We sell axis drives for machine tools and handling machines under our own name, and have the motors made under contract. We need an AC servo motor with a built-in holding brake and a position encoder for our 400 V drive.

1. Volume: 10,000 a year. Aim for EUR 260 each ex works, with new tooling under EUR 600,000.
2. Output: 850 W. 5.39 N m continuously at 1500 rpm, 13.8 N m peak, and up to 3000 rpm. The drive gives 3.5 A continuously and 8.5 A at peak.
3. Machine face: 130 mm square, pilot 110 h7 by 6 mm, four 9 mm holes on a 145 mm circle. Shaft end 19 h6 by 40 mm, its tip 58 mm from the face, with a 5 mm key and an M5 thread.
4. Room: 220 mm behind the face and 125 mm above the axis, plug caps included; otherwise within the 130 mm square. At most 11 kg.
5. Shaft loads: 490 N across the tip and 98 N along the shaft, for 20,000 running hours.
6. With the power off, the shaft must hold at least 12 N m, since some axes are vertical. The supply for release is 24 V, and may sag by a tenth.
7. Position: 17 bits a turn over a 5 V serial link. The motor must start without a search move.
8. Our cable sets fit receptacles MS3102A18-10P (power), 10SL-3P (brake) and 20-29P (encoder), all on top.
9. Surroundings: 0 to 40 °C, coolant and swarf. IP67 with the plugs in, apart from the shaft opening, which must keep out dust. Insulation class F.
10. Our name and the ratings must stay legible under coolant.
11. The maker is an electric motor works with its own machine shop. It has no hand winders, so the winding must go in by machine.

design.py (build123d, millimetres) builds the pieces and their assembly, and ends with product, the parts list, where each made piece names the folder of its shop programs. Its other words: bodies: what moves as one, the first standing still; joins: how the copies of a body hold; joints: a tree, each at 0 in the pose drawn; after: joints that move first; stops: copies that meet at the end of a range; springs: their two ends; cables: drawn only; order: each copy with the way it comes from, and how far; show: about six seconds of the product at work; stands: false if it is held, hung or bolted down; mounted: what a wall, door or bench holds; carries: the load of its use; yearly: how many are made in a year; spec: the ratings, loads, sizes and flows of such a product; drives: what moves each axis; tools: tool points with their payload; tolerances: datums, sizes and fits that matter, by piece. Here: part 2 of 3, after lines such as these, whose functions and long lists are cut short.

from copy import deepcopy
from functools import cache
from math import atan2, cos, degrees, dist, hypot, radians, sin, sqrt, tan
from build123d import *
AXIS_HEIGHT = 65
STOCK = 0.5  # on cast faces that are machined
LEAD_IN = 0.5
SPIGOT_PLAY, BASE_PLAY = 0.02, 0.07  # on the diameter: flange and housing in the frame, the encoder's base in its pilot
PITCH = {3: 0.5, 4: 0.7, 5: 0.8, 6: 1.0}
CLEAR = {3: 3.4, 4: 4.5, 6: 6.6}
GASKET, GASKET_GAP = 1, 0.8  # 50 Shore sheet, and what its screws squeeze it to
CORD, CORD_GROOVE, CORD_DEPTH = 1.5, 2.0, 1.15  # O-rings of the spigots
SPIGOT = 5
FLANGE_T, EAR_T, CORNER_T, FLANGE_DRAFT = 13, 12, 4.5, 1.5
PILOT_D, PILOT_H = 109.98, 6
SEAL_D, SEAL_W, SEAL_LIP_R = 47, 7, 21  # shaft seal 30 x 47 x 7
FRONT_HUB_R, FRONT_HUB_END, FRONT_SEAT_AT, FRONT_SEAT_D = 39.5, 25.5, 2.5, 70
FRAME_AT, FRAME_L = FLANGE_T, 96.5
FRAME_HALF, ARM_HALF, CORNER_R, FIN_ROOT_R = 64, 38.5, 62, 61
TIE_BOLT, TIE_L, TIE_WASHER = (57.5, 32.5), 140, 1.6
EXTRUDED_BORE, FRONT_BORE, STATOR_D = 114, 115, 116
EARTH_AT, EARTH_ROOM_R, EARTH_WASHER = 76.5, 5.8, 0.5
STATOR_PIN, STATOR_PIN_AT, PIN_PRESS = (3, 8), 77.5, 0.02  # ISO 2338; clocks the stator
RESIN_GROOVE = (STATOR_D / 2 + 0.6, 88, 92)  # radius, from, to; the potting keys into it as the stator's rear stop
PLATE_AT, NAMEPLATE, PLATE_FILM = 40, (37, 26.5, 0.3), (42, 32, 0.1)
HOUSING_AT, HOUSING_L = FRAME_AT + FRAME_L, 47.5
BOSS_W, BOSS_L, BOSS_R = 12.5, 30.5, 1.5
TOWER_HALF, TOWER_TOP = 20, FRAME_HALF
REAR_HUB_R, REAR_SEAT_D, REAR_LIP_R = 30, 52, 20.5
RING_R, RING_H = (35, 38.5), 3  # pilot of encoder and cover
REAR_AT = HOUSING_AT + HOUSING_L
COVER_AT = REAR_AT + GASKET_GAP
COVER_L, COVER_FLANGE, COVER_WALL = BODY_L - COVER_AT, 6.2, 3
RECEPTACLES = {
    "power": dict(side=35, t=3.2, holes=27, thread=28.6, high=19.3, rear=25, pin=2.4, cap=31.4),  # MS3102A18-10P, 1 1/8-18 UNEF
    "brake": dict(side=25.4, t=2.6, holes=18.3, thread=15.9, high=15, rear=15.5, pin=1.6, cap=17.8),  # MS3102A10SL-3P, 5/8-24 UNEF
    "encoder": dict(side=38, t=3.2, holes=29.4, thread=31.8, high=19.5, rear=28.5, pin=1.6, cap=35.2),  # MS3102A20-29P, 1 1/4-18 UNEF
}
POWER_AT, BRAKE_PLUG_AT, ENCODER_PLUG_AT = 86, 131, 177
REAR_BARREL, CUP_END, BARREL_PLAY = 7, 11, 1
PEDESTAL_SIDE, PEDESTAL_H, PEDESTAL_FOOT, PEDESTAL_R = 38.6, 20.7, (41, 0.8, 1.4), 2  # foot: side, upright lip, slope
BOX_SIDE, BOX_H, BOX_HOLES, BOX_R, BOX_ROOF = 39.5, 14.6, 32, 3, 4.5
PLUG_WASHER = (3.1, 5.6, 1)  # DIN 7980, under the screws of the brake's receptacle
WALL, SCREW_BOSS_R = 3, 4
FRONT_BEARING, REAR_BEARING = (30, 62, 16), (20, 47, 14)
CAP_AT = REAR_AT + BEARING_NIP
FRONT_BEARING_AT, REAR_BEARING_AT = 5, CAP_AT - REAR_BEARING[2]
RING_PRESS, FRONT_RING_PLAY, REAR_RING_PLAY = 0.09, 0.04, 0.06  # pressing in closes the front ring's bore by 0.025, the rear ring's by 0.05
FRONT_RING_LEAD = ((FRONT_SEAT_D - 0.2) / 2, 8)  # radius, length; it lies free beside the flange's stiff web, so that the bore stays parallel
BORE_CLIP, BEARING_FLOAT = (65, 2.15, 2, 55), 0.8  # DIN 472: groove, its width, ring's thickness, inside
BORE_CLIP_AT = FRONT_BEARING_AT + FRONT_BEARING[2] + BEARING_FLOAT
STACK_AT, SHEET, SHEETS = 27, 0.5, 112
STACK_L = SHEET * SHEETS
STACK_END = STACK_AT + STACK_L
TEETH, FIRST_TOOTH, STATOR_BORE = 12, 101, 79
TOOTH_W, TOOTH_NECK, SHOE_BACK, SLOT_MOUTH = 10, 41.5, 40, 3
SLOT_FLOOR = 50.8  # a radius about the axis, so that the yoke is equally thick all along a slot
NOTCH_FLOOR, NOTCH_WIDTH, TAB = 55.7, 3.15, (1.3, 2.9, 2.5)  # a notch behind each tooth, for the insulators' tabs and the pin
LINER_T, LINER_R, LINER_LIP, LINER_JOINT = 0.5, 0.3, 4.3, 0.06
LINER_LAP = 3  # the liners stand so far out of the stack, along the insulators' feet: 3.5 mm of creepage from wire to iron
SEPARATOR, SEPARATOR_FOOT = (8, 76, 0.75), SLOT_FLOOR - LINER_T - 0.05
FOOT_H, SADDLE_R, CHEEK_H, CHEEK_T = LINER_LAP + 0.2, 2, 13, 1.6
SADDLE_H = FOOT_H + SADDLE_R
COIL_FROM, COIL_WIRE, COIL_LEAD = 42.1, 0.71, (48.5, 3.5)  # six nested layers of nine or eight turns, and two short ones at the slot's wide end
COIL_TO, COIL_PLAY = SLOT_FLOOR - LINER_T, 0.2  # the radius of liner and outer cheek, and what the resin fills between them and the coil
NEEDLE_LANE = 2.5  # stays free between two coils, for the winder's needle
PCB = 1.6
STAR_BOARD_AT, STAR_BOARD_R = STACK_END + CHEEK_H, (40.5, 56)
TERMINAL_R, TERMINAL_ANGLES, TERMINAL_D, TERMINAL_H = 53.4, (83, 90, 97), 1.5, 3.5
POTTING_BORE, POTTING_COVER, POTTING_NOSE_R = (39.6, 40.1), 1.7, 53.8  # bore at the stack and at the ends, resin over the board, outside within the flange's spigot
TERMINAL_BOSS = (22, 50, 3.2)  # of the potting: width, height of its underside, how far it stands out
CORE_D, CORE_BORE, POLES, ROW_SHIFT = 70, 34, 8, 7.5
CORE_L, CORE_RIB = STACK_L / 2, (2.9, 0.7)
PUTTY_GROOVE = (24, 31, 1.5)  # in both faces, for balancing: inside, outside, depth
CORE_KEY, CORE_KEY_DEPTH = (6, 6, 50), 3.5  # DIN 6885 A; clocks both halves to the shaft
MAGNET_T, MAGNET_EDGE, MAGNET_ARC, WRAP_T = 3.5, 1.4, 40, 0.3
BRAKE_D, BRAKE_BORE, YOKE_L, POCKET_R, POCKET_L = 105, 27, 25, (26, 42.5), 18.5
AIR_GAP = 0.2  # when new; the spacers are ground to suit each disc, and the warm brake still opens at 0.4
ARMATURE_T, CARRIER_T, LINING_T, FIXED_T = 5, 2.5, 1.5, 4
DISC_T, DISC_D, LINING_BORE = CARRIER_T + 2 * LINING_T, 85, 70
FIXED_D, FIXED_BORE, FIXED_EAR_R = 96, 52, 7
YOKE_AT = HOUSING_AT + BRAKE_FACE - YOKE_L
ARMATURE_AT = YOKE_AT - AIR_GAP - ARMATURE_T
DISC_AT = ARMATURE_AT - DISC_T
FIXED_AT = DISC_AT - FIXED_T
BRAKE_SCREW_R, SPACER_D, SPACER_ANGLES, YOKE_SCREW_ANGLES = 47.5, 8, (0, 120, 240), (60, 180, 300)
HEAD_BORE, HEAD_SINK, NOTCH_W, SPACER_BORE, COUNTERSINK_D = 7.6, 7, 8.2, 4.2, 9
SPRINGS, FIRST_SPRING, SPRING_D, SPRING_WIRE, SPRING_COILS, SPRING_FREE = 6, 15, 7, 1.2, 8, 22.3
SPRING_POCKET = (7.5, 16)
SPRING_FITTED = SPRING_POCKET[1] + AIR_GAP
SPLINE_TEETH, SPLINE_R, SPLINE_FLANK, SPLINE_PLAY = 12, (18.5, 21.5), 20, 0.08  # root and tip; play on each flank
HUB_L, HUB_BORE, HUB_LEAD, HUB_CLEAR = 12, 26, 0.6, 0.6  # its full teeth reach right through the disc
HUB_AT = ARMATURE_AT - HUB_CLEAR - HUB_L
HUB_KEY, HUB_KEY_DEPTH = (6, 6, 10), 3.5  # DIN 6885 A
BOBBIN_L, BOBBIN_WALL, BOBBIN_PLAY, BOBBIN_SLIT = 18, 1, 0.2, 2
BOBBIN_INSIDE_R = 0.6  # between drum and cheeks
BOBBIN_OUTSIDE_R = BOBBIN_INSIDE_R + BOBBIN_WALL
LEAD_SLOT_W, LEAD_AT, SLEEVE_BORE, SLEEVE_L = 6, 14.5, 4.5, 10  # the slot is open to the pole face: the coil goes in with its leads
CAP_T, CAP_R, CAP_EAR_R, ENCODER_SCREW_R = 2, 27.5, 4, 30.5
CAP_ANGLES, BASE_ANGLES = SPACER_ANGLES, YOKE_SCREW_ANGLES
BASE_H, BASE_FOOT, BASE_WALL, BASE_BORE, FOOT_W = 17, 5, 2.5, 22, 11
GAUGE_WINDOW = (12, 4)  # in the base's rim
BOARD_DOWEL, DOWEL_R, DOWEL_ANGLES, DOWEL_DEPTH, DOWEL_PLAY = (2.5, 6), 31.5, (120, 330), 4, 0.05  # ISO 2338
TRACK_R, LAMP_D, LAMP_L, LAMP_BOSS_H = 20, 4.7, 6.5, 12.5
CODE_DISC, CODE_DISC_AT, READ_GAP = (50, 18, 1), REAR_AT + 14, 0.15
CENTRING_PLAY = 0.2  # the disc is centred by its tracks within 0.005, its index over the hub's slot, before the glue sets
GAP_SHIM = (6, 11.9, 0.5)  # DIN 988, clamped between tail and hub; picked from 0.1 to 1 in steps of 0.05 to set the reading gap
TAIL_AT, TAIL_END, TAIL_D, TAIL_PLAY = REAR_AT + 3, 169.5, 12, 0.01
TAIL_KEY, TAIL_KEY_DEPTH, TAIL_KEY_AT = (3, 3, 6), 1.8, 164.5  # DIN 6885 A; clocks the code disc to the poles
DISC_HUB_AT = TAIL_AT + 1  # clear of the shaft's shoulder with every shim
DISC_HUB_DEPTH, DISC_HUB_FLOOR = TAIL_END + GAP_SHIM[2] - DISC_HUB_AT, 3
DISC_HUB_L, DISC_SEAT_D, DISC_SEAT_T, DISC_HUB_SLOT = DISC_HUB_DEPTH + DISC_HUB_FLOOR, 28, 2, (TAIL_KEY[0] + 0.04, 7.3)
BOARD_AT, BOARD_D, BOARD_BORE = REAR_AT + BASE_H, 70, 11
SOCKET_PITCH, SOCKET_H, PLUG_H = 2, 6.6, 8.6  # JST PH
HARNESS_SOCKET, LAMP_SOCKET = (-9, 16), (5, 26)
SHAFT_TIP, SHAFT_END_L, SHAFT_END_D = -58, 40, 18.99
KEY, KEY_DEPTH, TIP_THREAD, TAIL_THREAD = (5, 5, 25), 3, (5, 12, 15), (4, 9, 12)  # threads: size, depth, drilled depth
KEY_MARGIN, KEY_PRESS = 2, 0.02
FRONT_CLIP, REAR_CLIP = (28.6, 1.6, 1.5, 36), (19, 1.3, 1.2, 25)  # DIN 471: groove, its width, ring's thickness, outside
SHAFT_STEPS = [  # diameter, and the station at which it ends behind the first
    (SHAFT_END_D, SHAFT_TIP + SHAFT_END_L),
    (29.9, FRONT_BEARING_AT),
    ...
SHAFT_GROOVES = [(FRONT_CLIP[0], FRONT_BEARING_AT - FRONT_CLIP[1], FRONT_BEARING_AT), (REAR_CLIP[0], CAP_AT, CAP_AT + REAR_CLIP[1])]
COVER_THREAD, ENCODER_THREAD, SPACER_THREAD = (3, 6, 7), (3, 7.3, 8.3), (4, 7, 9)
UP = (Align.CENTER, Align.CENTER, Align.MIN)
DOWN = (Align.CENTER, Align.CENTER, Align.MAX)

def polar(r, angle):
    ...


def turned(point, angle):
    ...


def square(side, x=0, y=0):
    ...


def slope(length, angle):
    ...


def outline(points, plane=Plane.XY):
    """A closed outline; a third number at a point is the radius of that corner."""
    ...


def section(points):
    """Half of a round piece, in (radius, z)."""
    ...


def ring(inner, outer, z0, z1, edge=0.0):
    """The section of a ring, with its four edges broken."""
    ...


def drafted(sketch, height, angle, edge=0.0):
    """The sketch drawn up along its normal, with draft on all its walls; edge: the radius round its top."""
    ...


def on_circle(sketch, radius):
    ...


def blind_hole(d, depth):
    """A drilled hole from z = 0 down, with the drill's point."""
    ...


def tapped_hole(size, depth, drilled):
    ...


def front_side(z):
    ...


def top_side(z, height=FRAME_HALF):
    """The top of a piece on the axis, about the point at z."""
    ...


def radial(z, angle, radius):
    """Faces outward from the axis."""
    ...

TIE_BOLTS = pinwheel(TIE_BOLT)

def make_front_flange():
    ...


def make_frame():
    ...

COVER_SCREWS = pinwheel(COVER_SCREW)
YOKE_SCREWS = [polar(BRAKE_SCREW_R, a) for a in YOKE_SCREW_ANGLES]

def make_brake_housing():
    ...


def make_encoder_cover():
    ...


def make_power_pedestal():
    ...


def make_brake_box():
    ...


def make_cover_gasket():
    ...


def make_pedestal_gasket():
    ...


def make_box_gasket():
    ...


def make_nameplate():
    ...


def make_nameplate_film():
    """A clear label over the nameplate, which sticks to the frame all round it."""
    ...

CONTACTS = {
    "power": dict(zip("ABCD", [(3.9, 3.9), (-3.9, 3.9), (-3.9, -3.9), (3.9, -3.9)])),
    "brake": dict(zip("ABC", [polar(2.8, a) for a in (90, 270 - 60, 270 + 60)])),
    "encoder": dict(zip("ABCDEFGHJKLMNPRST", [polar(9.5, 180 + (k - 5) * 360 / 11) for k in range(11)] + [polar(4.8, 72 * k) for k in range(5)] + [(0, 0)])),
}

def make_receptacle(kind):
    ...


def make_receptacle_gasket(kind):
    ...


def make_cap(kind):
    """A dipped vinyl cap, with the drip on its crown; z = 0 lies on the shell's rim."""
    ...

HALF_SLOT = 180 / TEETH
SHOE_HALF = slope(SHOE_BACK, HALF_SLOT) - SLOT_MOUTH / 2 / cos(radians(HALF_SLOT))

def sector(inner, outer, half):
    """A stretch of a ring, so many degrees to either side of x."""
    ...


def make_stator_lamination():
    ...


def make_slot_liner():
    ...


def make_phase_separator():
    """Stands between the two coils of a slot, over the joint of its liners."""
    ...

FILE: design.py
@cache
def insulator_body():
    """Its foot has the tooth's outline, so that the liners lie against it; saddle and cheeks reach over their edges."""
    half, heel = TOOTH_W / 2 + LINER_T, NOTCH_FLOOR + TAB[0] + 0.2
    inner, outer, reach = COIL_FROM - CHEEK_T, COIL_TO + CHEEK_T, HALF_SLOT - degrees(NEEDLE_LANE / 2 / COIL_TO)
    with BuildSketch(front_side(FOOT_H)) as foot:
        add(sector(SLOT_FLOOR, outer, reach))
        with Locations((inner, 0)):
            Rectangle(SLOT_FLOOR - inner, TOOTH_W, align=(Align.MIN, Align.CENTER))
        fillet(foot.vertices().filter_by(lambda v: abs(v.Y) > TOOTH_W and hypot(v.X, v.Y) < outer - 0.1), 0.3)
        fillet(on_circle(foot, outer) + foot.vertices().filter_by(lambda v: abs(v.Y) < TOOTH_W), 0.5)
    with BuildSketch(Plane.XY.offset(FOOT_H)) as cheek:
        add(sector(COIL_TO, outer, reach))
        fillet(cheek.vertices(), 0.5)
    saddle = outline([(-half, FOOT_H), (half, FOOT_H), (half - 0.05, SADDLE_H, SADDLE_R - 0.1), (0.05 - half, SADDLE_H, SADDLE_R - 0.1)], Plane.YZ.offset(COIL_FROM - 1))
    with BuildPart() as insulator:
        add(drafted(foot.sketch, FOOT_H, 0.6))
        extrude(saddle, amount=COIL_TO - COIL_FROM + 2)
        with BuildSketch(Plane.XY.offset(FOOT_H)):
            with Locations((inner + CHEEK_T / 2, 0)):
                RectangleRounded(CHEEK_T, 2 * SHOE_HALF, 0.5)
        extrude(amount=CHEEK_H - 2 - FOOT_H, taper=1)
        add(drafted(cheek.sketch, CHEEK_H - FOOT_H, 1))
        with BuildSketch(front_side(FOOT_H)):
            with Locations((heel, 0)):
                RectangleRounded(heel - SLOT_FLOOR + 1, 4, 0.8, align=(Align.MAX, Align.CENTER))
        extrude(amount=FOOT_H, taper=0.6)
        with BuildSketch():
            with Locations((NOTCH_FLOOR + 0.1, 0)):
                RectangleRounded(*TAB[:2], 0.3, align=(Align.MIN, Align.CENTER))
        extrude(amount=-TAB[2], taper=2)
    return insulator.part


def make_tooth_insulator():
    with BuildPart() as insulator:
        add(insulator_body())
        with BuildSketch():  # cored from the iron's side
            with Locations(((COIL_FROM + COIL_TO) / 2, 0)):
                RectangleRounded(COIL_TO - COIL_FROM, TOOTH_W - 2 * CHEEK_T, 1)
        extrude(amount=SADDLE_H - CHEEK_T, taper=2, mode=Mode.SUBTRACT)
    return insulator.part


@cache
def coil_body():
    """The outside of one tooth's winding, with its two ends; z = 0 is the stack's front."""
    half, long = TOOTH_W / 2 + LINER_T, STACK_L + 2 * SADDLE_H
    with BuildPart() as coil:
        for at in (COIL_FROM, COIL_TO):
            build = slope(at, HALF_SLOT) - NEEDLE_LANE / 2 / cos(radians(HALF_SLOT)) - half
            with BuildSketch(Plane.YZ.offset(at)):
                with Locations((0, STACK_L / 2)):
                    RectangleRounded(2 * (half + build), long + 2 * build, SADDLE_R + build)
        loft(ruled=True)
        extrude(sector(COIL_TO - COIL_PLAY, STATOR_D / 2, HALF_SLOT), amount=2 * STACK_L, both=True, mode=Mode.SUBTRACT)
        with Locations(*[(COIL_LEAD[0], way * COIL_LEAD[1], STACK_L + CHEEK_H / 2) for way in (1, -1)]):
            Cylinder(COIL_WIRE / 2, CHEEK_H / 2 + PCB + 0.6, align=UP)
    return coil.part


def make_stator_coil():
    """Drawn as the room that the wire may take."""
    with BuildPart() as coil:
        add(coil_body())
        with BuildSketch(Plane.YZ.offset(COIL_FROM)):
            with Locations((0, STACK_L / 2)):
                RectangleRounded(TOOTH_W + 2 * LINER_T, STACK_L + 2 * SADDLE_H, SADDLE_R)
        extrude(amount=COIL_TO - COIL_FROM, mode=Mode.SUBTRACT)
    return coil.part


TOOTH_ANGLES = [FIRST_TOOTH + 2 * HALF_SLOT * k for k in range(TEETH)]
COIL_ENDS = [[turned((COIL_LEAD[0], way * COIL_LEAD[1]), angle) for way in (-1, 1)] for angle in TOOTH_ANGLES]
TERMINALS = [polar(TERMINAL_R, a) for a in TERMINAL_ANGLES]
COIL_HOLE_D, TERMINAL_HOLE_D = 1, TERMINAL_D + 0.2


def make_connection_board():
    with BuildPart() as board:
        with BuildSketch():
            Circle(STAR_BOARD_R[1])
            Circle(STAR_BOARD_R[0], mode=Mode.SUBTRACT)
            with Locations(*[p for ends in COIL_ENDS for p in ends]):
                Circle(COIL_HOLE_D / 2, mode=Mode.SUBTRACT)
            with Locations(*TERMINALS):
                Circle(TERMINAL_HOLE_D / 2, mode=Mode.SUBTRACT)
        extrude(amount=PCB)
    return board.part


def make_phase_terminal():
    with BuildPart() as terminal:
        Cylinder(TERMINAL_D / 2, PCB, align=DOWN)
        revolve(section([(0, 0), (1.4, 0), (1.4, 0.6), (0.8, 0.6), (0.8, TERMINAL_H - 0.5), (1.3, TERMINAL_H - 0.5), (1.3, TERMINAL_H), (0, TERMINAL_H)]), Axis.Z)
    return terminal.part


# Places about one tooth, from the stack's front
LINER_PLACES = [Pos(0, 0, -LINER_LAP), Pos(0, 0, STACK_L + LINER_LAP) * Rot(180, 0, 0)]
INSULATOR_PLACES = [Rot(180, 0, 0), Pos(0, 0, STACK_L)]
SEPARATOR_PLACE = Rot(0, 0, HALF_SLOT) * Pos(SEPARATOR_FOOT - SEPARATOR[0] / 2, SEPARATOR[2] / 2, STACK_L / 2) * Rot(90, 0, 0)
POTTING_END = STAR_BOARD_AT + PCB + POTTING_COVER - STACK_AT
TERMINAL_WRAP = STAR_BOARD_AT + PCB + TERMINAL_H / 2


@cache
def wound_teeth():
    """All that the resin is cast round; z = 0 is the stack's front."""
    liner, separator = make_slot_liner(), make_phase_separator()
    tooth = [coil_body(), *(place * insulator_body() for place in INSULATOR_PLACES), *(place * liner for place in LINER_PLACES), SEPARATOR_PLACE * separator]
    return [[deepcopy(part).rotate(Axis.Z, angle) for angle in TOOTH_ANGLES] for part in tooth]


def make_front_potting():
    """The resin round the front coil ends; its nose lies within the flange's spigot."""
    step, nose = FLANGE_T + SPIGOT + 1 - STACK_AT, -CHEEK_H - 1
    with BuildPart() as potting:
        revolve(section([(POTTING_BORE[0], 0), (FRONT_BORE / 2, 0), (FRONT_BORE / 2, step), (POTTING_NOSE_R + 0.2, step), (POTTING_NOSE_R, nose, 1), (POTTING_BORE[1], nose, 1)]), Axis.Z)
        for parts in wound_teeth():
            add(parts, mode=Mode.SUBTRACT)
    return potting.part


def make_rear_potting():
    """The resin round the rear coil ends; it buries the connection board and its terminals, out of the brake's dust."""
    r, (groove, start, end), (width, under, high) = STATOR_D / 2, RESIN_GROOVE, TERMINAL_BOSS
    with BuildPart() as potting:
        revolve(section([(POTTING_BORE[0], STACK_L), (r, STACK_L), (r, start - STACK_AT), (groove, start - STACK_AT), (groove, end - STACK_AT), (r, end - STACK_AT),
                         (r, POTTING_END), (POTTING_BORE[1], POTTING_END, 0.5)]), Axis.Z)
        with BuildSketch(Plane.XY.offset(POTTING_END)):
            Circle(r)
            with Locations((0, under)):
                RectangleRounded(width, r, 2, align=(Align.CENTER, Align.MIN), mode=Mode.INTERSECT)
        extrude(amount=high)
        with Locations((0, 0, STAR_BOARD_AT - STACK_AT)):
            add(make_washer(2 * STAR_BOARD_R[0], 2 * STAR_BOARD_R[1], PCB), mode=Mode.SUBTRACT)
        with Locations(*[(*p, STAR_BOARD_AT + PCB - STACK_AT) for p in TERMINALS]):
            add(make_phase_terminal(), mode=Mode.SUBTRACT)
        for x, y in TERMINALS:  # where the leads lie
            with BuildSketch(top_side(TERMINAL_WRAP - STACK_AT - 0.2, y)):
                with Locations((x, 0)):
                    RectangleRounded(3, 2.4, 1)
            extrude(amount=r - under, mode=Mode.SUBTRACT)
        for parts in wound_teeth():
            add(parts, mode=Mode.SUBTRACT)
    return potting.part


LUG_T, LUG_REACH, LUG_H = 0.8, 10, 2.6


def make_earth_lug():
    """A ring terminal for M4 with its barrel cranked up."""
    with BuildPart() as lug:
        with BuildSketch():
            Circle(4)
            Rectangle(5.2, 3.2, align=(Align.MIN, Align.CENTER))
            Circle(2.15, mode=Mode.SUBTRACT)
        extrude(amount=LUG_T)
        with Locations((4.8, 0)):
            Box(LUG_T, 3.2, LUG_H, align=UP)
        with BuildSketch(Plane.YZ.offset(4.6)):
            with Locations((0, LUG_H)):
                Circle(1.5)
        extrude(amount=LUG_REACH - 4.6)
    return lug.part


# ---------------------------------------------------------------- rotor

def shaft_profile(stock=None):
    """Radius and station along the shaft; stock: what is left on each step for grinding."""
    radii, stations = [0, *(d / 2 for d, _ in SHAFT_STEPS), 0], [SHAFT_TIP, *(end for _, end in SHAFT_STEPS)]
    points = []
    for k, (before, r, after, start, end) in enumerate(zip(radii, radii[1:], radii[2:], stations, stations[1:])):
        more = (stock or {}).get(k, 0)
        front, back = (0 if rise < LEAD_IN else rise if rise < 2 * LEAD_IN else LEAD_IN for rise in (r - before, r - after))
        points += [(r - front, start), (r + more, start + front + more)] if front else [(r + more, start)]
        points += [(r + more, end - back - more), (r - back, end)] if back else [(r + more, end)]
    return [p for p, q in zip(points, [(0, 0)] + points) if dist(p, q) > 0.001]


KEY_AT = SHAFT_TIP + KEY_MARGIN + KEY[2] / 2
CORE_KEY_AT, HUB_KEY_AT = STACK_AT + CORE_L, HUB_AT + HUB_L / 2
KEYWAYS = {  # all on one line: station, height of the floor, width, length
    "shaft end": (KEY_AT, SHAFT_END_D / 2 - KEY_DEPTH, KEY[0] - KEY_PRESS, KEY[2]),
    "rotor core": (CORE_KEY_AT, CORE_BORE / 2 - CORE_KEY_DEPTH, CORE_KEY[0], CORE_KEY[2]),
    "brake hub": (HUB_KEY_AT, HUB_BORE / 2 - HUB_KEY_DEPTH, HUB_KEY[0], HUB_KEY[2]),
    "tail": (TAIL_KEY_AT, TAIL_D / 2 - TAIL_KEY_DEPTH, TAIL_KEY[0] - KEY_PRESS, TAIL_KEY[2]),
}


def make_shaft():
    tip, tail = tapped_hole(*TIP_THREAD), tapped_hole(*TAIL_THREAD)
    with BuildPart() as shaft:
        revolve(section([(0, SHAFT_TIP), *shaft_profile(), (0, TAIL_END)]), Axis.Z)
        for d, start, end in SHAFT_GROOVES:
            revolve(ring(d / 2, d, start, end), Axis.Z, mode=Mode.SUBTRACT)
        for at, floor, width, length in KEYWAYS.values():
            with BuildSketch(top_side(at, floor)):
                SlotOverall(length, width, rotation=90)
        extrude(amount=5, mode=Mode.SUBTRACT)
        with Locations(front_side(SHAFT_TIP)):
            add(tip, mode=Mode.SUBTRACT)
        with Locations((0, 0, TAIL_END)):
            add(tail, mode=Mode.SUBTRACT)
    return shaft.part


def make_key(width, height, length):
    with BuildPart() as key:
        with BuildSketch():
            SlotOverall(length, width)
        extrude(amount=height)
    return key.part


def keyed_bore(bore, key, floor):
    with BuildSketch() as hole:
        Circle(bore / 2)
        Rectangle(key[0] + 0.03, floor + key[1] + 0.3, align=(Align.CENTER, Align.MIN))
    return hole.sketch


def core_outline():
    """The magnets lie between the ribs, half the rows' shift off the keyway; the second half goes on turned over."""
    with BuildSketch() as ribbed:
        with PolarLocations(CORE_D / 2, POLES, 180 / POLES - ROW_SHIFT / 2):
            Rectangle(4 * CORE_RIB[1], CORE_RIB[0])
        Circle(CORE_D / 2 + CORE_RIB[1], mode=Mode.INTERSECT)
        Circle(CORE_D / 2)
        fillet(on_circle(ribbed, CORE_D / 2 + CORE_RIB[1]), 0.4)
    return ribbed.sketch


def make_rotor_core(bore=CORE_BORE):
    """One half of the core."""
    land, (inner, outer, deep) = CORE_BORE / 2 + 0.2, PUTTY_GROOVE
    with BuildPart() as core:
        extrude(core_outline(), amount=CORE_L, dir=(0, 0, 1))
        extrude(keyed_bore(bore, CORE_KEY, KEYWAYS["rotor core"][1]), amount=CORE_L, dir=(0, 0, 1), mode=Mode.SUBTRACT)
        with Locations(Plane.XY, front_side(CORE_L)):
            Cone(land + LEAD_IN, land, LEAD_IN, align=UP, mode=Mode.SUBTRACT)
        for face, floor in ((0, deep), (CORE_L, CORE_L - deep)):
            revolve(section([(inner, face), (inner + 0.3, floor, 0.5), (outer - 0.3, floor, 0.5), (outer, face)]), Axis.Z, mode=Mode.SUBTRACT)
    return core.part


MAGNET_PLACES = [(row * CORE_L, 360 / POLES * k + (row - 0.5) * ROW_SHIFT) for row in (0, 1) for k in range(POLES)]


def make_magnet():
    r, half = CORE_D / 2, MAGNET_ARC / 2
    with BuildPart() as magnet:
        with BuildSketch():
            with BuildLine():
                ThreePointArc(polar(r, -half), (r, 0), polar(r, half))
                Line(polar(r, half), polar(r + MAGNET_EDGE, half))
                ThreePointArc(polar(r + MAGNET_EDGE, half), (r + MAGNET_T, 0), polar(r + MAGNET_EDGE, -half))
                Line(polar(r + MAGNET_EDGE, -half), polar(r, -half))
            make_face()
        extrude(amount=CORE_L, dir=(0, 0, 1))
    return magnet.part


def make_magnet_wrap():
    """The band, with the resin that fills the valleys between the magnets."""
    magnet = make_magnet()
    with BuildPart() as wrap:
        revolve(ring(CORE_D / 2 + CORE_RIB[1], CORE_D / 2 + MAGNET_T + WRAP_T, 0, STACK_L), Axis.Z)
        with Locations(*[Location((0, 0, z), angle) for z, angle in MAGNET_PLACES]):
            add(magnet, mode=Mode.SUBTRACT)
    return wrap.part


# ---------------------------------------------------------------- bearings and seals

FRONT_RING = ((FRONT_BEARING[1] + FRONT_RING_PLAY) / 2, (FRONT_SEAT_D + RING_PRESS) / 2, FRONT_HUB_END - FRONT_SEAT_AT)
FRONT_RING_GROOVE = (BORE_CLIP[0] / 2, BORE_CLIP_AT - FRONT_SEAT_AT + BORE_CLIP[2] - BORE_CLIP[1], BORE_CLIP_AT - FRONT_SEAT_AT + BORE_CLIP[2])
REAR_RING = ((REAR_BEARING[1] + REAR_RING_PLAY) / 2, (REAR_SEAT_D + RING_PRESS) / 2, REAR_AT - REAR_BEARING_AT)


def make_seat_ring(inner, outer, length):
    with BuildPart() as seat:
        revolve(ring(inner, outer, 0, length, LEAD_IN), Axis.Z)
    return seat.part


def make_front_seat_ring():
    outer, (lead_r, lead_l) = FRONT_RING[1], FRONT_RING_LEAD
    with BuildPart() as seat:
        add(make_seat_ring(*FRONT_RING))
        revolve(section([(lead_r - LEAD_IN, 0), (lead_r, LEAD_IN), (lead_r, lead_l - LEAD_IN), (outer, lead_l), (outer + 1, lead_l), (outer + 1, 0)]), Axis.Z, mode=Mode.SUBTRACT)
        revolve(ring(FRONT_RING[0] - 1, *FRONT_RING_GROOVE), Axis.Z, mode=Mode.SUBTRACT)
    return seat.part


def make_rear_seat_ring():
    return make_seat_ring(*REAR_RING)


def make_bearing_inner(bore, outside, width):
    with BuildPart() as inner:
        revolve(ring(bore / 2, (bore + 0.32 * (outside - bore)) / 2, 0, width, 0.3), Axis.Z)
    return inner.part


def make_bearing_outer(bore, outside, width):
    """The outer ring with its balls and shields."""
    shield, race = (bore + 0.32 * (outside - bore)) / 2 + 0.05, (bore + 0.72 * (outside - bore)) / 2
    with BuildPart() as outer:
        revolve(ring(race, outside / 2, 0, width, 0.3), Axis.Z)
        revolve(ring(shield, race + 0.5, 0.6, width - 0.6), Axis.Z)
    return outer.part


def make_wave_spring():
    """Three waves; 4.5 high when free, and drawn nearly as fitted"""
    sheet, high = 0.75, FRONT_BEARING_AT - FRONT_SEAT_AT + 0.3

    def wave(r, start):
        return Edge.make_spline([(*polar(r, a), (high - sheet) * (1 - cos(radians(3 * a))) / 2 - 0.15) for a in range(start, start + 121, 10)],
                                tangents=[(*polar(1, a + 90), 0) for a in (start, start + 120)])

    with BuildPart() as spring:
        for start in (0, 120, 240):
            add(Solid.extrude(Face.make_surface_from_curves(wave(FRONT_BEARING[1] / 2 - 4.5, start), wave(FRONT_BEARING[1] / 2 - 0.3, start)), (0, 0, sheet)))
    return spring.part


def make_circlip(groove, _, thickness, outside):
    with BuildPart() as clip:
        with BuildSketch():
            with Locations((0, -0.5)):
                Circle(outside / 2 - 0.5)
            with Locations((0, groove / 2 + 1.5)):
                RectangleRounded(9, 4.5, 1.5)
                Rectangle(1.5, 8, mode=Mode.SUBTRACT)
            with Locations((2.6, groove / 2 + 1.7), (-2.6, groove / 2 + 1.7)):
                Circle(0.9, mode=Mode.SUBTRACT)
            Circle(groove / 2, mode=Mode.SUBTRACT)
        extrude(amount=thickness)
    return clip.part


def make_bore_clip(groove, _, thickness, inside):
    with BuildPart() as clip:
        with BuildSketch():
            Circle(groove / 2)
            with Locations((0, 1)):
                Circle(inside / 2 + 1, mode=Mode.SUBTRACT)
            with Locations((8, inside / 2), (-8, inside / 2)):
                Circle(3.2)
                Circle(1.25, mode=Mode.SUBTRACT)
            with Locations((0, groove / 2)):
                Rectangle(10, 16, mode=Mode.SUBTRACT)
        extrude(amount=thickness)
    return clip.part


def make_shaft_seal():
    r, lip = SEAL_D / 2 + 0.1, SHAFT_STEPS[1][0] / 2 - 0.2
    with BuildPart() as seal:
        revolve(section([(lip + 0.5, 0), (r - 0.3, 0), (r, 0.5), (r, SEAL_W - 0.8), (r - 0.5, SEAL_W), (r - 2, SEAL_W), (r - 2, 1.8), (lip + 2.4, 1.8), (lip + 2.8, SEAL_W - 1), (lip + 1, SEAL_W - 1), (lip, SEAL_W - 2.2), (lip + 1, 2)]), Axis.Z)
    return seal.part


def make_o_ring(bore):
    with BuildPart() as o_ring:
        Torus((bore + CORD) / 2, CORD / 2)
    return o_ring.part


# ---------------------------------------------------------------- brake

SPACERS = [polar(BRAKE_SCREW_R, a) for a in SPACER_ANGLES]
SPRING_PLACES = [polar(BRAKE_SCREW_R, FIRST_SPRING + 360 / SPRINGS * k) for k in range(SPRINGS)]
SPACER_L = AIR_GAP + ARMATURE_T + DISC_T


def make_brake_magnet():
    hole, pocket = tapped_hole(*SPACER_THREAD), SPRING_POCKET
    with BuildPart() as magnet:
        revolve(ring(BRAKE_BORE / 2, BRAKE_D / 2, 0, YOKE_L, LEAD_IN), Axis.Z)
        revolve(ring(*POCKET_R, 0, POCKET_L), Axis.Z, mode=Mode.SUBTRACT)
        with Locations(*SPRING_PLACES):
            Cylinder(pocket[0] / 2, pocket[1], align=UP, mode=Mode.SUBTRACT)
        with Locations(front_side(0)):
            with Locations(*SPACERS):
                add(hole, mode=Mode.SUBTRACT)
            with Locations(*YOKE_SCREWS):
                CounterBoreHole(CLEAR[4] / 2, HEAD_BORE / 2, HEAD_SINK)
        with BuildSketch(top_side(0, POCKET_R[1] - 1)):
            SlotCenterToCenter(2 * LEAD_AT, LEAD_SLOT_W, rotation=90)
        extrude(amount=BRAKE_D / 2, mode=Mode.SUBTRACT)
    return magnet.part

def notches(angles):
    with BuildSketch() as slots:
        for angle in angles:
            with Locations(polar(BRAKE_SCREW_R + 4.8, angle)):
                SlotCenterToCenter(10, NOTCH_W, rotation=angle)
    return slots.sketch


def make_brake_armature():
    """Three notches ride on the spacers; three let the driver reach the magnet's screws."""
    with BuildPart() as armature:
        with BuildSketch() as plate:
            Circle(BRAKE_D / 2)
            add(notches(SPACER_ANGLES + YOKE_SCREW_ANGLES), mode=Mode.SUBTRACT)
            fillet(on_circle(plate, BRAKE_D / 2), 1.5)
            Circle(BRAKE_BORE / 2, mode=Mode.SUBTRACT)
        extrude(amount=ARMATURE_T, dir=(0, 0, 1))
    return armature.part


def brake_plate_blank():
    with BuildPart() as blank:
        with BuildSketch() as plate:
            Circle(FIXED_D / 2)
            with Locations(*SPACERS):
                Circle(FIXED_EAR_R)
            with PolarLocations(BRAKE_SCREW_R + 2, 3, YOKE_SCREW_ANGLES[0]):  # the magnet's screws pass here
                Circle(NOTCH_W / 2 + 2, mode=Mode.SUBTRACT)
            fillet(on_circle(plate, FIXED_D / 2), 2)
            Circle(FIXED_BORE / 2, mode=Mode.SUBTRACT)
            with Locations(*SPACERS):
                Circle(CLEAR[4] / 2, mode=Mode.SUBTRACT)
        extrude(amount=FIXED_T, dir=(0, 0, 1))
    return blank.part


def make_brake_plate():
    with BuildPart() as plate:
        add(brake_plate_blank())
        with Locations(*SPACERS):
            Cone(COUNTERSINK_D / 2, CLEAR[4] / 2, (COUNTERSINK_D - CLEAR[4]) / 2, align=UP, mode=Mode.SUBTRACT)
    return plate.part


def make_brake_spacer():
    with BuildPart() as spacer:
        revolve(ring(SPACER_BORE / 2, SPACER_D / 2, 0, SPACER_L), Axis.Z)
    return spacer.part


def make_brake_spring():
    with BuildPart() as spring:
        revolve(ring(SPRING_D / 2 - SPRING_WIRE, SPRING_D / 2, 0, SPRING_FITTED), Axis.Z)
    return spring.part


def spline_sketch(grow=0.0, z=0.0):
    """The hub's straight-flanked teeth, one of them over the keyway; grow: so much larger all round."""
    pitch_r, (root, tip) = sum(SPLINE_R) / 2, (r + grow for r in SPLINE_R)
    half = pitch_r * sin(radians(90 / SPLINE_TEETH)) + grow / cos(radians(SPLINE_FLANK))
    flank = [(r, half + slope(pitch_r - r, SPLINE_FLANK)) for r in (root - 1, tip + 1)]
    tooth = outline(flank + [(x, -y) for x, y in flank[::-1]])
    with BuildSketch(Plane.XY.offset(z)) as spline:
        with PolarLocations(0, SPLINE_TEETH, 90):
            add(tooth)
        Circle(tip, mode=Mode.INTERSECT)
        Circle(root)
        fillet(on_circle(spline, tip), 1 + grow)
        fillet([v for v in on_circle(spline, root) if abs(v.Y) > 0.001], 0.8 - grow)
    return spline.sketch


def make_friction_disc():
    """The steel carrier of the two linings."""
    with BuildPart() as disc:
        with BuildSketch():
            Circle(DISC_D / 2)
            add(spline_sketch(SPLINE_PLAY), mode=Mode.SUBTRACT)
        extrude(amount=CARRIER_T, dir=(0, 0, 1))
    return disc.part


def make_friction_lining():
    with BuildPart() as lining:
        revolve(ring(LINING_BORE / 2, DISC_D / 2, 0, LINING_T), Axis.Z)
    return lining.part


def make_brake_hub(bore=HUB_BORE):
    with BuildPart() as hub:
        extrude(spline_sketch(), amount=HUB_L - HUB_LEAD, dir=(0, 0, 1))
        loft([spline_sketch(-0.15, HUB_L - HUB_LEAD), spline_sketch(-0.15 - HUB_LEAD, HUB_L)], ruled=True)  # leads into the disc
        extrude(keyed_bore(bore, HUB_KEY, KEYWAYS["brake hub"][1]), amount=HUB_L, dir=(0, 0, 1), mode=Mode.SUBTRACT)
    return hub.part


BOBBIN_R = POCKET_R[0] + BOBBIN_PLAY / 2
BOBBIN_DRUM, BOBBIN_RIM, BOBBIN_ROOT = BOBBIN_R + BOBBIN_WALL + 0.1, POCKET_R[1] - 0.3, BOBBIN_WALL + 0.3
BOBBIN_SLIT_AT = BOBBIN_DRUM + BOBBIN_INSIDE_R + 0.1
DRUM_CORNERS = [(BOBBIN_DRUM, z, BOBBIN_INSIDE_R) for z in (BOBBIN_ROOT, BOBBIN_L - BOBBIN_ROOT)]
WINDING_ROOM = [(BOBBIN_RIM, BOBBIN_WALL), *DRUM_CORNERS, (BOBBIN_RIM, BOBBIN_L - BOBBIN_WALL)]


def make_brake_bobbin():
    with BuildPart() as bobbin:
        revolve(section([(BOBBIN_R + 0.2, 0, BOBBIN_OUTSIDE_R), (BOBBIN_RIM, 0), *WINDING_ROOM, (BOBBIN_RIM, BOBBIN_L), (BOBBIN_R, BOBBIN_L, BOBBIN_OUTSIDE_R)]), Axis.Z)
        with Locations((0, BOBBIN_SLIT_AT, BOBBIN_L)):  # the start of the wire comes up through this slit
            Box(BOBBIN_SLIT, BOBBIN_RIM, BOBBIN_ROOT + 1, align=(Align.CENTER, Align.MIN, Align.MAX), mode=Mode.SUBTRACT)
    return bobbin.part


def make_brake_coil():
    """1300 turns of 0.355 mm wire: 49 ohms, 0.49 A at 24 V. At 100 C and 21.6 V it pulls 720 N across 0.3 mm and 505 N across 0.4."""
    with BuildPart() as coil:
        revolve(section([(BOBBIN_RIM - 0.3, BOBBIN_ROOT), *DRUM_CORNERS, (BOBBIN_RIM - 0.3, BOBBIN_L - BOBBIN_ROOT)]), Axis.Z)
    return coil.part


def make_lead_sleeve():
    """It holds the two leads and their splices in the magnet's slot."""
    with BuildPart() as sleeve:
        revolve(ring(SLEEVE_BORE / 2, LEAD_SLOT_W / 2 - 0.02, 0, SLEEVE_L), Axis.Z)
    return sleeve.part


# ---------------------------------------------------------------- encoder

CAP_SCREWS = [polar(ENCODER_SCREW_R, a) for a in CAP_ANGLES]
BASE_SCREWS = [polar(ENCODER_SCREW_R, a) for a in BASE_ANGLES]
BASE_R, BASE_TURNED, LAMP_BORE = RING_R[0] - BASE_PLAY / 2, BASE_FOOT + 3, LAMP_D + 0.1
BOARD_DOWELS = [polar(DOWEL_R, a) for a in DOWEL_ANGLES]
DISC_HUB_SEAT = CODE_DISC_AT - DISC_HUB_AT
DISC_HUB_R = (CODE_DISC[1] - CENTRING_PLAY) / 2
DISC_HUB_OUTSIDE = [(DISC_HUB_R, 0), (DISC_HUB_R, DISC_HUB_SEAT - DISC_SEAT_T), (DISC_SEAT_D / 2, DISC_HUB_SEAT - DISC_SEAT_T), (DISC_SEAT_D / 2, DISC_HUB_SEAT),
                    (DISC_HUB_R, DISC_HUB_SEAT), (DISC_HUB_R, DISC_HUB_L - LEAD_IN), (DISC_HUB_R - LEAD_IN, DISC_HUB_L)]
DISC_HUB_INSIDE = [(TAIL_D / 2 + LEAD_IN, 0), (TAIL_D / 2, LEAD_IN), (TAIL_D / 2, DISC_HUB_DEPTH), (CLEAR[4] / 2, DISC_HUB_DEPTH), (CLEAR[4] / 2, DISC_HUB_L)]


def make_bearing_cap():
    with BuildPart() as cap:
        with BuildSketch() as plate:
            Circle(CAP_R)
            with PolarLocations(ENCODER_SCREW_R - CAP_EAR_R, 3, CAP_ANGLES[0]):
                SlotCenterToCenter(2 * CAP_EAR_R, 2 * CAP_EAR_R)
            fillet(on_circle(plate, CAP_R), 2)
            Circle(REAR_LIP_R, mode=Mode.SUBTRACT)
            with Locations(*CAP_SCREWS):
                Circle(CLEAR[3] / 2, mode=Mode.SUBTRACT)
        extrude(amount=CAP_T)
    return cap.part


@cache
def base_casting():
    """A cup on three feet, which straddle the bearing cap."""
    r, floor, top = BASE_R + STOCK, BASE_FOOT + BASE_WALL, BASE_H + STOCK
    with BuildPart() as casting:
        with BuildSketch(front_side(BASE_FOOT)):
            with PolarLocations(CAP_R + 0.2, 3, BASE_ANGLES[0]):
                RectangleRounded(10, FOOT_W, 1, align=(Align.MIN, Align.CENTER))
        extrude(amount=BASE_FOOT + STOCK, taper=3)
        revolve(section([(0, -STOCK), (r - 0.2, -STOCK), (r, BASE_FOOT), (0, BASE_FOOT)]), Axis.Z, mode=Mode.INTERSECT)
        revolve(section([(BASE_BORE / 2, BASE_FOOT), (r, BASE_FOOT), (r - 0.4, top), (r - BASE_WALL, top), (r - BASE_WALL - 0.6, floor, 1), (BASE_BORE / 2 + 0.25, floor)]), Axis.Z)
        with BuildSketch(Plane.XY.offset(BASE_FOOT + 1)):
            with Locations(*BASE_SCREWS):
                Circle(SCREW_BOSS_R)
            with Locations(*BOARD_DOWELS):
                Circle(BOARD_DOWEL[0] / 2 + 2.1)
        extrude(amount=top - BASE_FOOT - 1, taper=3)
        window = [(GAUGE_WINDOW[0] / 2 + 0.5, top + 1), (GAUGE_WINDOW[0] / 2, BASE_H - GAUGE_WINDOW[1], 1)]
        extrude(outline(window + [(-p[0], *p[1:]) for p in window[::-1]], Plane.XZ.offset(-r - 1)), amount=2.5 * BASE_WALL, mode=Mode.SUBTRACT)
        with BuildSketch(Plane.XY.offset(BASE_FOOT + 1)):
            with Locations((0, TRACK_R)):
                Circle(LAMP_D / 2 + 2.5)
        extrude(amount=LAMP_BOSS_H - BASE_FOOT - 1, taper=3)
    return casting.part


def make_encoder_base():
    with BuildPart() as base:
        add(base_casting())
        revolve(section([(0, 0), (BASE_R - LEAD_IN, 0), (BASE_R, LEAD_IN), (BASE_R, BASE_TURNED), (BASE_R + 1, BASE_TURNED), (BASE_R + 1, BASE_H), (0, BASE_H)]), Axis.Z, mode=Mode.INTERSECT)
        with Locations(*BASE_SCREWS):
            Hole(CLEAR[3] / 2)
        with Locations((0, TRACK_R)):
            Hole(LAMP_BORE / 2)
        with Locations(*[(*p, BASE_H) for p in BOARD_DOWELS]):
            add(blind_hole(BOARD_DOWEL[0] - PIN_PRESS, DOWEL_DEPTH + 1), mode=Mode.SUBTRACT)
    return base.part


def make_disc_hub():
    with BuildPart() as hub:
        revolve(section(DISC_HUB_OUTSIDE + DISC_HUB_INSIDE[::-1]), Axis.Z)
        Box(DISC_HUB_SLOT[0], DISC_SEAT_D, DISC_HUB_SLOT[1], align=(Align.CENTER, Align.MIN, Align.MIN), mode=Mode.SUBTRACT)
    return hub.part


def make_code_disc():
    with BuildPart() as disc:
        revolve(ring(CODE_DISC[1] / 2, CODE_DISC[0] / 2, 0, CODE_DISC[2]), Axis.Z)
    return disc.part


LAMP_LEADS, LAMP_LEAD_L = (-1.27, 1.27), 2


def make_lamp():
    """TO-46 can with a lens; z = 0 is the face of its rim."""
    with BuildPart() as lamp:
        revolve(section([(0, -0.4), (2.7, -0.4), (2.7, 0), (LAMP_D / 2, 0), (LAMP_D / 2, LAMP_L, 1.8), (0, LAMP_L)]), Axis.Z)
        with Locations(*[(x, 0) for x in LAMP_LEADS]):
            Cylinder(0.25, LAMP_LEAD_L, align=DOWN)
    return lamp.part


def make_photo_array():
    with BuildPart() as array:
        Box(5, 5, BOARD_AT - CODE_DISC_AT - CODE_DISC[2] - READ_GAP, align=DOWN)
    return array.part


def socket_pins(place, count):
    return [(place[0] + (k - (count - 1) / 2) * SOCKET_PITCH, place[1]) for k in range(count)]


def make_encoder_board():
    with BuildPart() as board:
        with BuildSketch():
            Circle(BOARD_D / 2)
            Circle(BOARD_BORE / 2, mode=Mode.SUBTRACT)
            with Locations(*BASE_SCREWS):
                Circle(1.6, mode=Mode.SUBTRACT)
            with Locations(*BOARD_DOWELS):
                Circle((BOARD_DOWEL[0] + DOWEL_PLAY) / 2, mode=Mode.SUBTRACT)
        extrude(amount=PCB)
    return board.part


def make_socket(count):
    with BuildPart() as socket:
        Box(SOCKET_PITCH * (count + 2), 5, SOCKET_H, align=UP)
        with Locations((0, 0, 1.5)):
            Box(SOCKET_PITCH * (count + 1), 3.5, SOCKET_H, align=UP, mode=Mode.SUBTRACT)
            with Locations((0, 2)):  # keyway
                Box(1.6, 1, SOCKET_H, align=UP, mode=Mode.SUBTRACT)
    return socket.part


def make_plug(count):
    with BuildPart() as plug:
        with Locations((0, 0, 1.5)):
            Box(SOCKET_PITCH * (count + 1) + 0.04, 3.54, PLUG_H - 1.5, align=UP)
            with Locations((0, 1.9)):
                Box(1.4, 0.6, PLUG_H - 1.5, align=UP)
    return plug.part


# ---------------------------------------------------------------- screws

def make_socket_screw(d, length):
    head, key = {3: (5.5, 2.5), 4: (7, 3), 6: (10, 5)}[d]
    with BuildPart() as screw:
        revolve(section([(0, -length), (0.4 * d, -length), (d / 2, 0.1 * d - length), (d / 2, 0), (head / 2, 0), (head / 2, 0.9 * d), (head / 2 - 0.1 * d, d), (0, d)]), Axis.Z)
        with BuildSketch(Plane.XY.offset(d)):
            RegularPolygon(key / 2, 6, major_radius=False)
        extrude(amount=-0.55 * d, mode=Mode.SUBTRACT)
    return screw.part


def make_pan_screw(d, length):
    head, high = {3: (5.6, 2.4), 4: (8, 3.1)}[d]
    with BuildPart() as screw:
        revolve(section([(0, -length), (0.39 * d, -length), (d / 2, 0.12 * d - length), (d / 2, 0), (head / 2, 0), (head / 2, high, 0.55 * high), (0, high)]), Axis.Z)
        with BuildSketch(Plane.XY.offset(high)):
            Rectangle(0.85 * d, 0.2 * d)
            Rectangle(0.2 * d, 0.85 * d)
        extrude(amount=-0.6 * high, mode=Mode.SUBTRACT)
    return screw.part


def make_countersunk_screw(length):
    """M4."""
    with BuildPart() as screw:
        revolve(section([(0, -length), (1.6, -length), (2, 0.4 - length), (2, -2.48), (4.48, 0), (0, 0)]), Axis.Z)
        with BuildSketch():
            RegularPolygon(1.25, 6, major_radius=False)
        extrude(amount=-1.8, mode=Mode.SUBTRACT)
    return screw.part


def make_washer(bore, outside, thickness, edge=0.0):
    with BuildPart() as washer:
        revolve(ring(bore / 2, outside / 2, 0, thickness, edge), Axis.Z)
    return washer.part


def make_dowel(d, length):
    with BuildPart() as dowel:
        Cylinder(d / 2, length, align=UP)
        chamfer(dowel.edges().filter_by(GeomType.CIRCLE), 0.1 * d)
    return dowel.part


# ---------------------------------------------------------------- places

def station(at, point=(0, 0), turn=0):
    """A piece's place on the axis, or beside it, with its z pointing rearward."""
    return Location(Plane(origin=(-at, 0, AXIS_HEIGHT), x_dir=(0, -1, 0), z_dir=(-1, 0, 0))) * Pos(*point) * Rot(0, 0, turn)


def forward(at, point=(0, 0), turn=0):
    return station(at, point, turn) * Rot(180, 0, 0)


def on_top(at, height, point=(0, 0), turn=0):
    return Location((point[0] - at, point[1], AXIS_HEIGHT + height), (0, 0, turn))


def spot(at, point):
    return [-at, -point[0], AXIS_HEIGHT + point[1]]


SEAT_HEIGHT = FRAME_HALF + GASKET_GAP
PLUG_AT = {"power": POWER_AT, "brake": BRAKE_PLUG_AT, "encoder": ENCODER_PLUG_AT}
PLUG_HEIGHT = {"power": SEAT_HEIGHT + PEDESTAL_H + GASKET_GAP, "brake": SEAT_HEIGHT + BOX_H + GASKET_GAP, "encoder": TOWER_TOP + GASKET_GAP}
GROOVE_MIDDLE = (SPIGOT - LEAD_IN) / 2
EARTH_TURN = 135


def plug_place(kind, up=0.0, point=(0, 0)):
    return on_top(PLUG_AT[kind], PLUG_HEIGHT[kind] + up, point)


def plug_screws(kind, washer=0.0):
    return [plug_place(kind, RECEPTACLES[kind]["t"] + washer, p) for p in square(RECEPTACLES[kind]["holes"])]


def key_place(seat):
    return on_top(*KEYWAYS[seat][:2])


def cap_place(kind):
    return plug_place(kind, RECEPTACLES[kind]["t"] + RECEPTACLES[kind]["high"])


if __name__ == "__main__":
    lamination, liner, insulator, coil = make_stator_lamination(), make_slot_liner(), make_tooth_insulator(), make_stator_coil()
    separator, rotor_core, lining = make_phase_separator(), make_rotor_core(), make_friction_lining()
    dowel, plug_washer = make_dowel(*BOARD_DOWEL), make_washer(*PLUG_WASHER, 0.15)
    magnet, terminal, spring, spacer = make_magnet(), make_phase_terminal(), make_brake_spring(), make_brake_spacer()
    tie_bolt, washer = make_socket_screw(6, TIE_L), make_washer(6.1, 9.9, TIE_WASHER, 0.2)
    cover_screw, spacer_screw, yoke_screw = make_socket_screw(3, 12), make_countersunk_screw(20), make_socket_screw(4, 25)
    short_screw, tower_screw, box_screw, board_screw, pedestal_screw = (make_pan_screw(3, length) for length in (8, 10, 20, 25, 30))
    squeeze, plug_squeeze = (GASKET - GASKET_GAP) / 2, (GASKET + GASKET_GAP) / 2
    assembly = Compound(children=[
        station(0) * make_front_flange(),  # Front flange-1
        station(FRAME_AT) * make_frame(),  # Frame-1
        station(HOUSING_AT) * make_brake_housing(),  # Brake housing-1
        station(COVER_AT) * make_encoder_cover(),  # Encoder cover-1
        station(REAR_AT - squeeze) * make_cover_gasket(),  # Cover gasket-1
        station(FRAME_AT + GROOVE_MIDDLE) * make_o_ring(FRONT_BORE - 2 * CORD),  # Front O-ring-1
        station(HOUSING_AT - GROOVE_MIDDLE) * make_o_ring(STATOR_D - 2 * CORD),  # Rear O-ring-1
        *[station(HOUSING_AT + BOSS_L, p) * washer for p in TIE_BOLTS],  # Spring washer
        *[station(HOUSING_AT + BOSS_L + TIE_WASHER, p) * tie_bolt for p in TIE_BOLTS],  # Tie bolt
        *[station(COVER_AT + COVER_FLANGE, p) * cover_screw for p in COVER_SCREWS],  # Cover screw
        on_top(PLATE_AT, FRAME_HALF) * make_nameplate(),  # Nameplate-1
        on_top(PLATE_AT, FRAME_HALF) * make_nameplate_film(),  # Nameplate film-1
        *[station(STACK_AT + k * SHEET, turn=FIRST_TOOTH) * lamination for k in range(SHEETS)],  # Stator lamination
        *[station(STACK_AT, turn=a) * place * liner for a in TOOTH_ANGLES for place in LINER_PLACES],  # Slot liner
        *[station(STACK_AT, turn=a) * place * insulator for a in TOOTH_ANGLES for place in INSULATOR_PLACES],  # Tooth insulator
        *[station(STACK_AT, turn=a) * coil for a in TOOTH_ANGLES],  # Stator coil
        *[station(STACK_AT, turn=a) * SEPARATOR_PLACE * separator for a in TOOTH_ANGLES],  # Phase separator
        station(0) * Location(radial(STATOR_PIN_AT, FIRST_TOOTH, NOTCH_FLOOR)) * make_dowel(*STATOR_PIN),  # Stator pin-1
        station(STAR_BOARD_AT) * make_connection_board(),  # Connection board-1
        *[station(STAR_BOARD_AT + PCB, p) * terminal for p in TERMINALS],  # Phase terminal
        station(STACK_AT) * make_front_potting(),  # Front potting-1
        station(STACK_AT) * make_rear_potting(),  # Rear potting-1
        on_top(EARTH_AT, FRAME_HALF, turn=EARTH_TURN) * make_earth_lug(),  # Earth lug-1
        on_top(EARTH_AT, FRAME_HALF + LUG_T) * make_washer(4.3, 8, EARTH_WASHER),  # Earth washer-1
        on_top(EARTH_AT, FRAME_HALF + LUG_T + EARTH_WASHER) * make_pan_screw(4, 6),  # Earth screw-1
        station(0) * make_shaft(),  # Shaft-1
        key_place("shaft end") * make_key(*KEY),  # Shaft key-1
        key_place("rotor core") * make_key(*CORE_KEY),  # Core key-1
        *[place * rotor_core for place in (station(STACK_AT), forward(STACK_END, turn=180))],  # Rotor core
        *[station(STACK_AT + z, turn=angle) * magnet for z, angle in MAGNET_PLACES],  # Magnet
        station(STACK_AT) * make_magnet_wrap(),  # Magnet wrap-1
        station(FRONT_SEAT_AT) * make_front_seat_ring(),  # Front seat ring-1
        station(FRONT_SEAT_AT) * make_wave_spring(),  # Wave spring-1
        station(FRONT_BEARING_AT) * make_bearing_inner(*FRONT_BEARING),  # Front bearing inner-1
        station(FRONT_BEARING_AT) * make_bearing_outer(*FRONT_BEARING),  # Front bearing outer-1
        station(FRONT_BEARING_AT - FRONT_CLIP[2]) * make_circlip(*FRONT_CLIP),  # Front circlip-1
        station(BORE_CLIP_AT) * make_bore_clip(*BORE_CLIP),  # Bearing retaining ring-1
        station(-PILOT_H) * make_shaft_seal(),  # Shaft seal-1
        station(REAR_BEARING_AT) * make_rear_seat_ring(),  # Rear seat ring-1
        station(REAR_BEARING_AT) * make_bearing_inner(*REAR_BEARING),  # Rear bearing inner-1
        station(REAR_BEARING_AT) * make_bearing_outer(*REAR_BEARING),  # Rear bearing outer-1
        station(CAP_AT) * make_circlip(*REAR_CLIP),  # Rear circlip-1
        station(CAP_AT) * make_bearing_cap(),  # Bearing cap-1
        *[station(CAP_AT + CAP_T, p) * short_screw for p in CAP_SCREWS],  # Cap screw
        station(YOKE_AT) * make_brake_magnet(),  # Brake magnet-1
        station(YOKE_AT + POCKET_L - BOBBIN_L) * make_brake_bobbin(),  # Brake bobbin-1
        station(YOKE_AT + POCKET_L - BOBBIN_L) * make_brake_coil(),  # Brake coil-1
        on_top(YOKE_AT + LEAD_AT, POCKET_R[1]) * make_lead_sleeve(),  # Lead sleeve-1
        *[station(YOKE_AT - AIR_GAP, p) * spring for p in SPRING_PLACES],  # Brake spring
        *[station(DISC_AT, p) * spacer for p in SPACERS],  # Brake spacer
        station(ARMATURE_AT) * make_brake_armature(),  # Brake armature-1
        station(DISC_AT + LINING_T) * make_friction_disc(),  # Friction disc-1
        *[station(at) * lining for at in (DISC_AT, ARMATURE_AT - LINING_T)],  # Friction lining
        station(FIXED_AT) * make_brake_plate(),  # Brake plate-1
        *[forward(FIXED_AT, p) * spacer_screw for p in SPACERS],  # Brake plate screw
        *[forward(YOKE_AT + HEAD_SINK, p) * yoke_screw for p in YOKE_SCREWS],  # Brake screw
        station(HUB_AT) * make_brake_hub(),  # Brake hub-1
        key_place("brake hub") * make_key(*HUB_KEY),  # Hub key-1
        station(REAR_AT) * make_encoder_base(),  # Encoder base-1
        station(REAR_AT + BASE_FOOT, (0, TRACK_R)) * make_lamp(),  # Encoder lamp-1
        station(TAIL_END) * make_washer(*GAP_SHIM),  # Gap shim-1
        key_place("tail") * make_key(*TAIL_KEY),  # Tail key-1
        station(DISC_HUB_AT) * make_disc_hub(),  # Disc hub-1
        station(CODE_DISC_AT) * make_code_disc(),  # Code disc-1
        station(DISC_HUB_AT + DISC_HUB_L) * make_socket_screw(4, 10),  # Hub screw-1
        *[station(BOARD_AT - DOWEL_DEPTH, p) * dowel for p in BOARD_DOWELS],  # Board dowel
        station(BOARD_AT) * make_encoder_board(),  # Encoder board-1
        station(BOARD_AT, (0, TRACK_R)) * make_photo_array(),  # Photo array-1
        *[station(BOARD_AT + PCB, p) * board_screw for p in BASE_SCREWS],  # Encoder screw
        station(BOARD_AT + PCB, HARNESS_SOCKET) * make_socket(5),  # Harness socket-1
        station(BOARD_AT + PCB, HARNESS_SOCKET) * make_plug(5),  # Harness plug-1
        station(BOARD_AT + PCB, LAMP_SOCKET) * make_socket(2),  # Lamp socket-1
        station(BOARD_AT + PCB, LAMP_SOCKET) * make_plug(2),  # Lamp plug-1
        on_top(POWER_AT, FRAME_HALF - squeeze) * make_pedestal_gasket(),  # Pedestal gasket-1
        on_top(POWER_AT, SEAT_HEIGHT) * make_power_pedestal(),  # Power pedestal-1
        plug_place("power", -plug_squeeze) * make_receptacle_gasket("power"),  # Power gasket-1
        plug_place("power") * make_receptacle("power"),  # Power receptacle-1
        *[place * pedestal_screw for place in plug_screws("power")],  # Power receptacle screw
        cap_place("power") * make_cap("power"),  # Power cap-1
        on_top(BRAKE_PLUG_AT, TOWER_TOP - squeeze) * make_box_gasket(),  # Box gasket-1
        on_top(BRAKE_PLUG_AT, SEAT_HEIGHT) * make_brake_box(),  # Brake box-1
        *[on_top(BRAKE_PLUG_AT, SEAT_HEIGHT + BOX_H, p) * box_screw for p in square(BOX_HOLES)],  # Box screw
        plug_place("brake", -plug_squeeze) * make_receptacle_gasket("brake"),  # Brake gasket-1
        plug_place("brake") * make_receptacle("brake"),  # Brake receptacle-1
        *[place * plug_washer for place in plug_screws("brake")],  # Brake receptacle washer
        *[place * tower_screw for place in plug_screws("brake", PLUG_WASHER[2])],  # Brake receptacle screw
        cap_place("brake") * make_cap("brake"),  # Brake cap-1
        plug_place("encoder", -plug_squeeze) * make_receptacle_gasket("encoder"),  # Encoder gasket-1
        plug_place("encoder") * make_receptacle("encoder"),  # Encoder receptacle-1
        *[place * tower_screw for place in plug_screws("encoder")],  # Encoder receptacle screw
        cap_place("encoder") * make_cap("encoder"),  # Encoder cap-1
    ])


# ---------------------------------------------------------------- product

def copies(name, count):
    return [f"{name}-{k + 1}" for k in range(count)]


def made(name, material, finish, **more):
    return {name: {"folder": name.lower().replace(" ", "_"), "material": material, "finish": finish, **more}}


def bought(name, what, finish, **more):
    return {name: {"bought": what, "finish": finish, **more}}


def thread(size, start, way, depth):
    return {"male": False, "d": size, "pitch": PITCH[size], "from": list(start), "to": [a + b * depth for a, b in zip(start, way)]}


def fit(radius, z, size):
    return {"at": [radius, 0, z], "size": size}


def spigot_fits(profile):
    """The lands on either side of a spigot's O-ring."""
    return [fit(a[0], (a[1] + b[1]) / 2, "js6") for a, b in (profile[:2], profile[4:6])]


def lead(d, colour, points):
    return {"d": d, "finish": f"{colour} plastic", "through": [["frame", list(at), list(way)] for at, way in points]}


def cup(kind, pin):
    """The solder cup of a receptacle's contact, and the way a lead leaves it."""
    x, y = CONTACTS[kind][pin]
    return [x - PLUG_AT[kind], y, AXIS_HEIGHT + PLUG_HEIGHT[kind] - CUP_END], DOWNWARD


def step(put, way, travel):
    return {"put": put if isinstance(put, list) else [put], "from": list(way), "travel": travel}


def in_place(put, how):
    return {"put": put if isinstance(put, list) else [put], "in_place": how}


FRONT, REAR, ABOVE, DOWNWARD = (1, 0, 0), (-1, 0, 0), (0, 0, 1), (0, 0, -1)
PAINT, DIE_CAST, RESIN = "#17181a paint", "aluminium A380", "mineral-filled epoxy potting resin, class F 155 C"
LAMINATIONS, INSULATORS, COILS, LINERS = copies("Stator lamination", SHEETS), copies("Tooth insulator", 2 * TEETH), copies("Stator coil", TEETH), copies("Slot liner", 2 * TEETH)
SEPARATORS, MAGNETS, BRAKE_SPRINGS = copies("Phase separator", TEETH), copies("Magnet", 2 * POLES), copies("Brake spring", SPRINGS)
CORES, LININGS, DOWELS, POTTING = copies("Rotor core", 2), copies("Friction lining", 2), copies("Board dowel", 2), ["Front potting-1", "Rear potting-1"]
LAMP_ARCH = RING_R[1] + 2.5
POWER_LEAD, POWER_BEND, POWER_LANES, EARTH_LANE = 1.5, 4.7, (9.5, 11.3, 13.1), 5.6
DROP_ANGLES = {"A": -125, "B": -155, "C": -182}
BRAKE_LEAD, BRAKE_BEND, BRAKE_BIGHT = 1.2, 4, 10
SIGNAL_LEAD, SIGNAL_BEND, SIGNAL_BIGHT = 1, 3.2, -22


def level(angle):
    return (*polar(1, angle), 0)
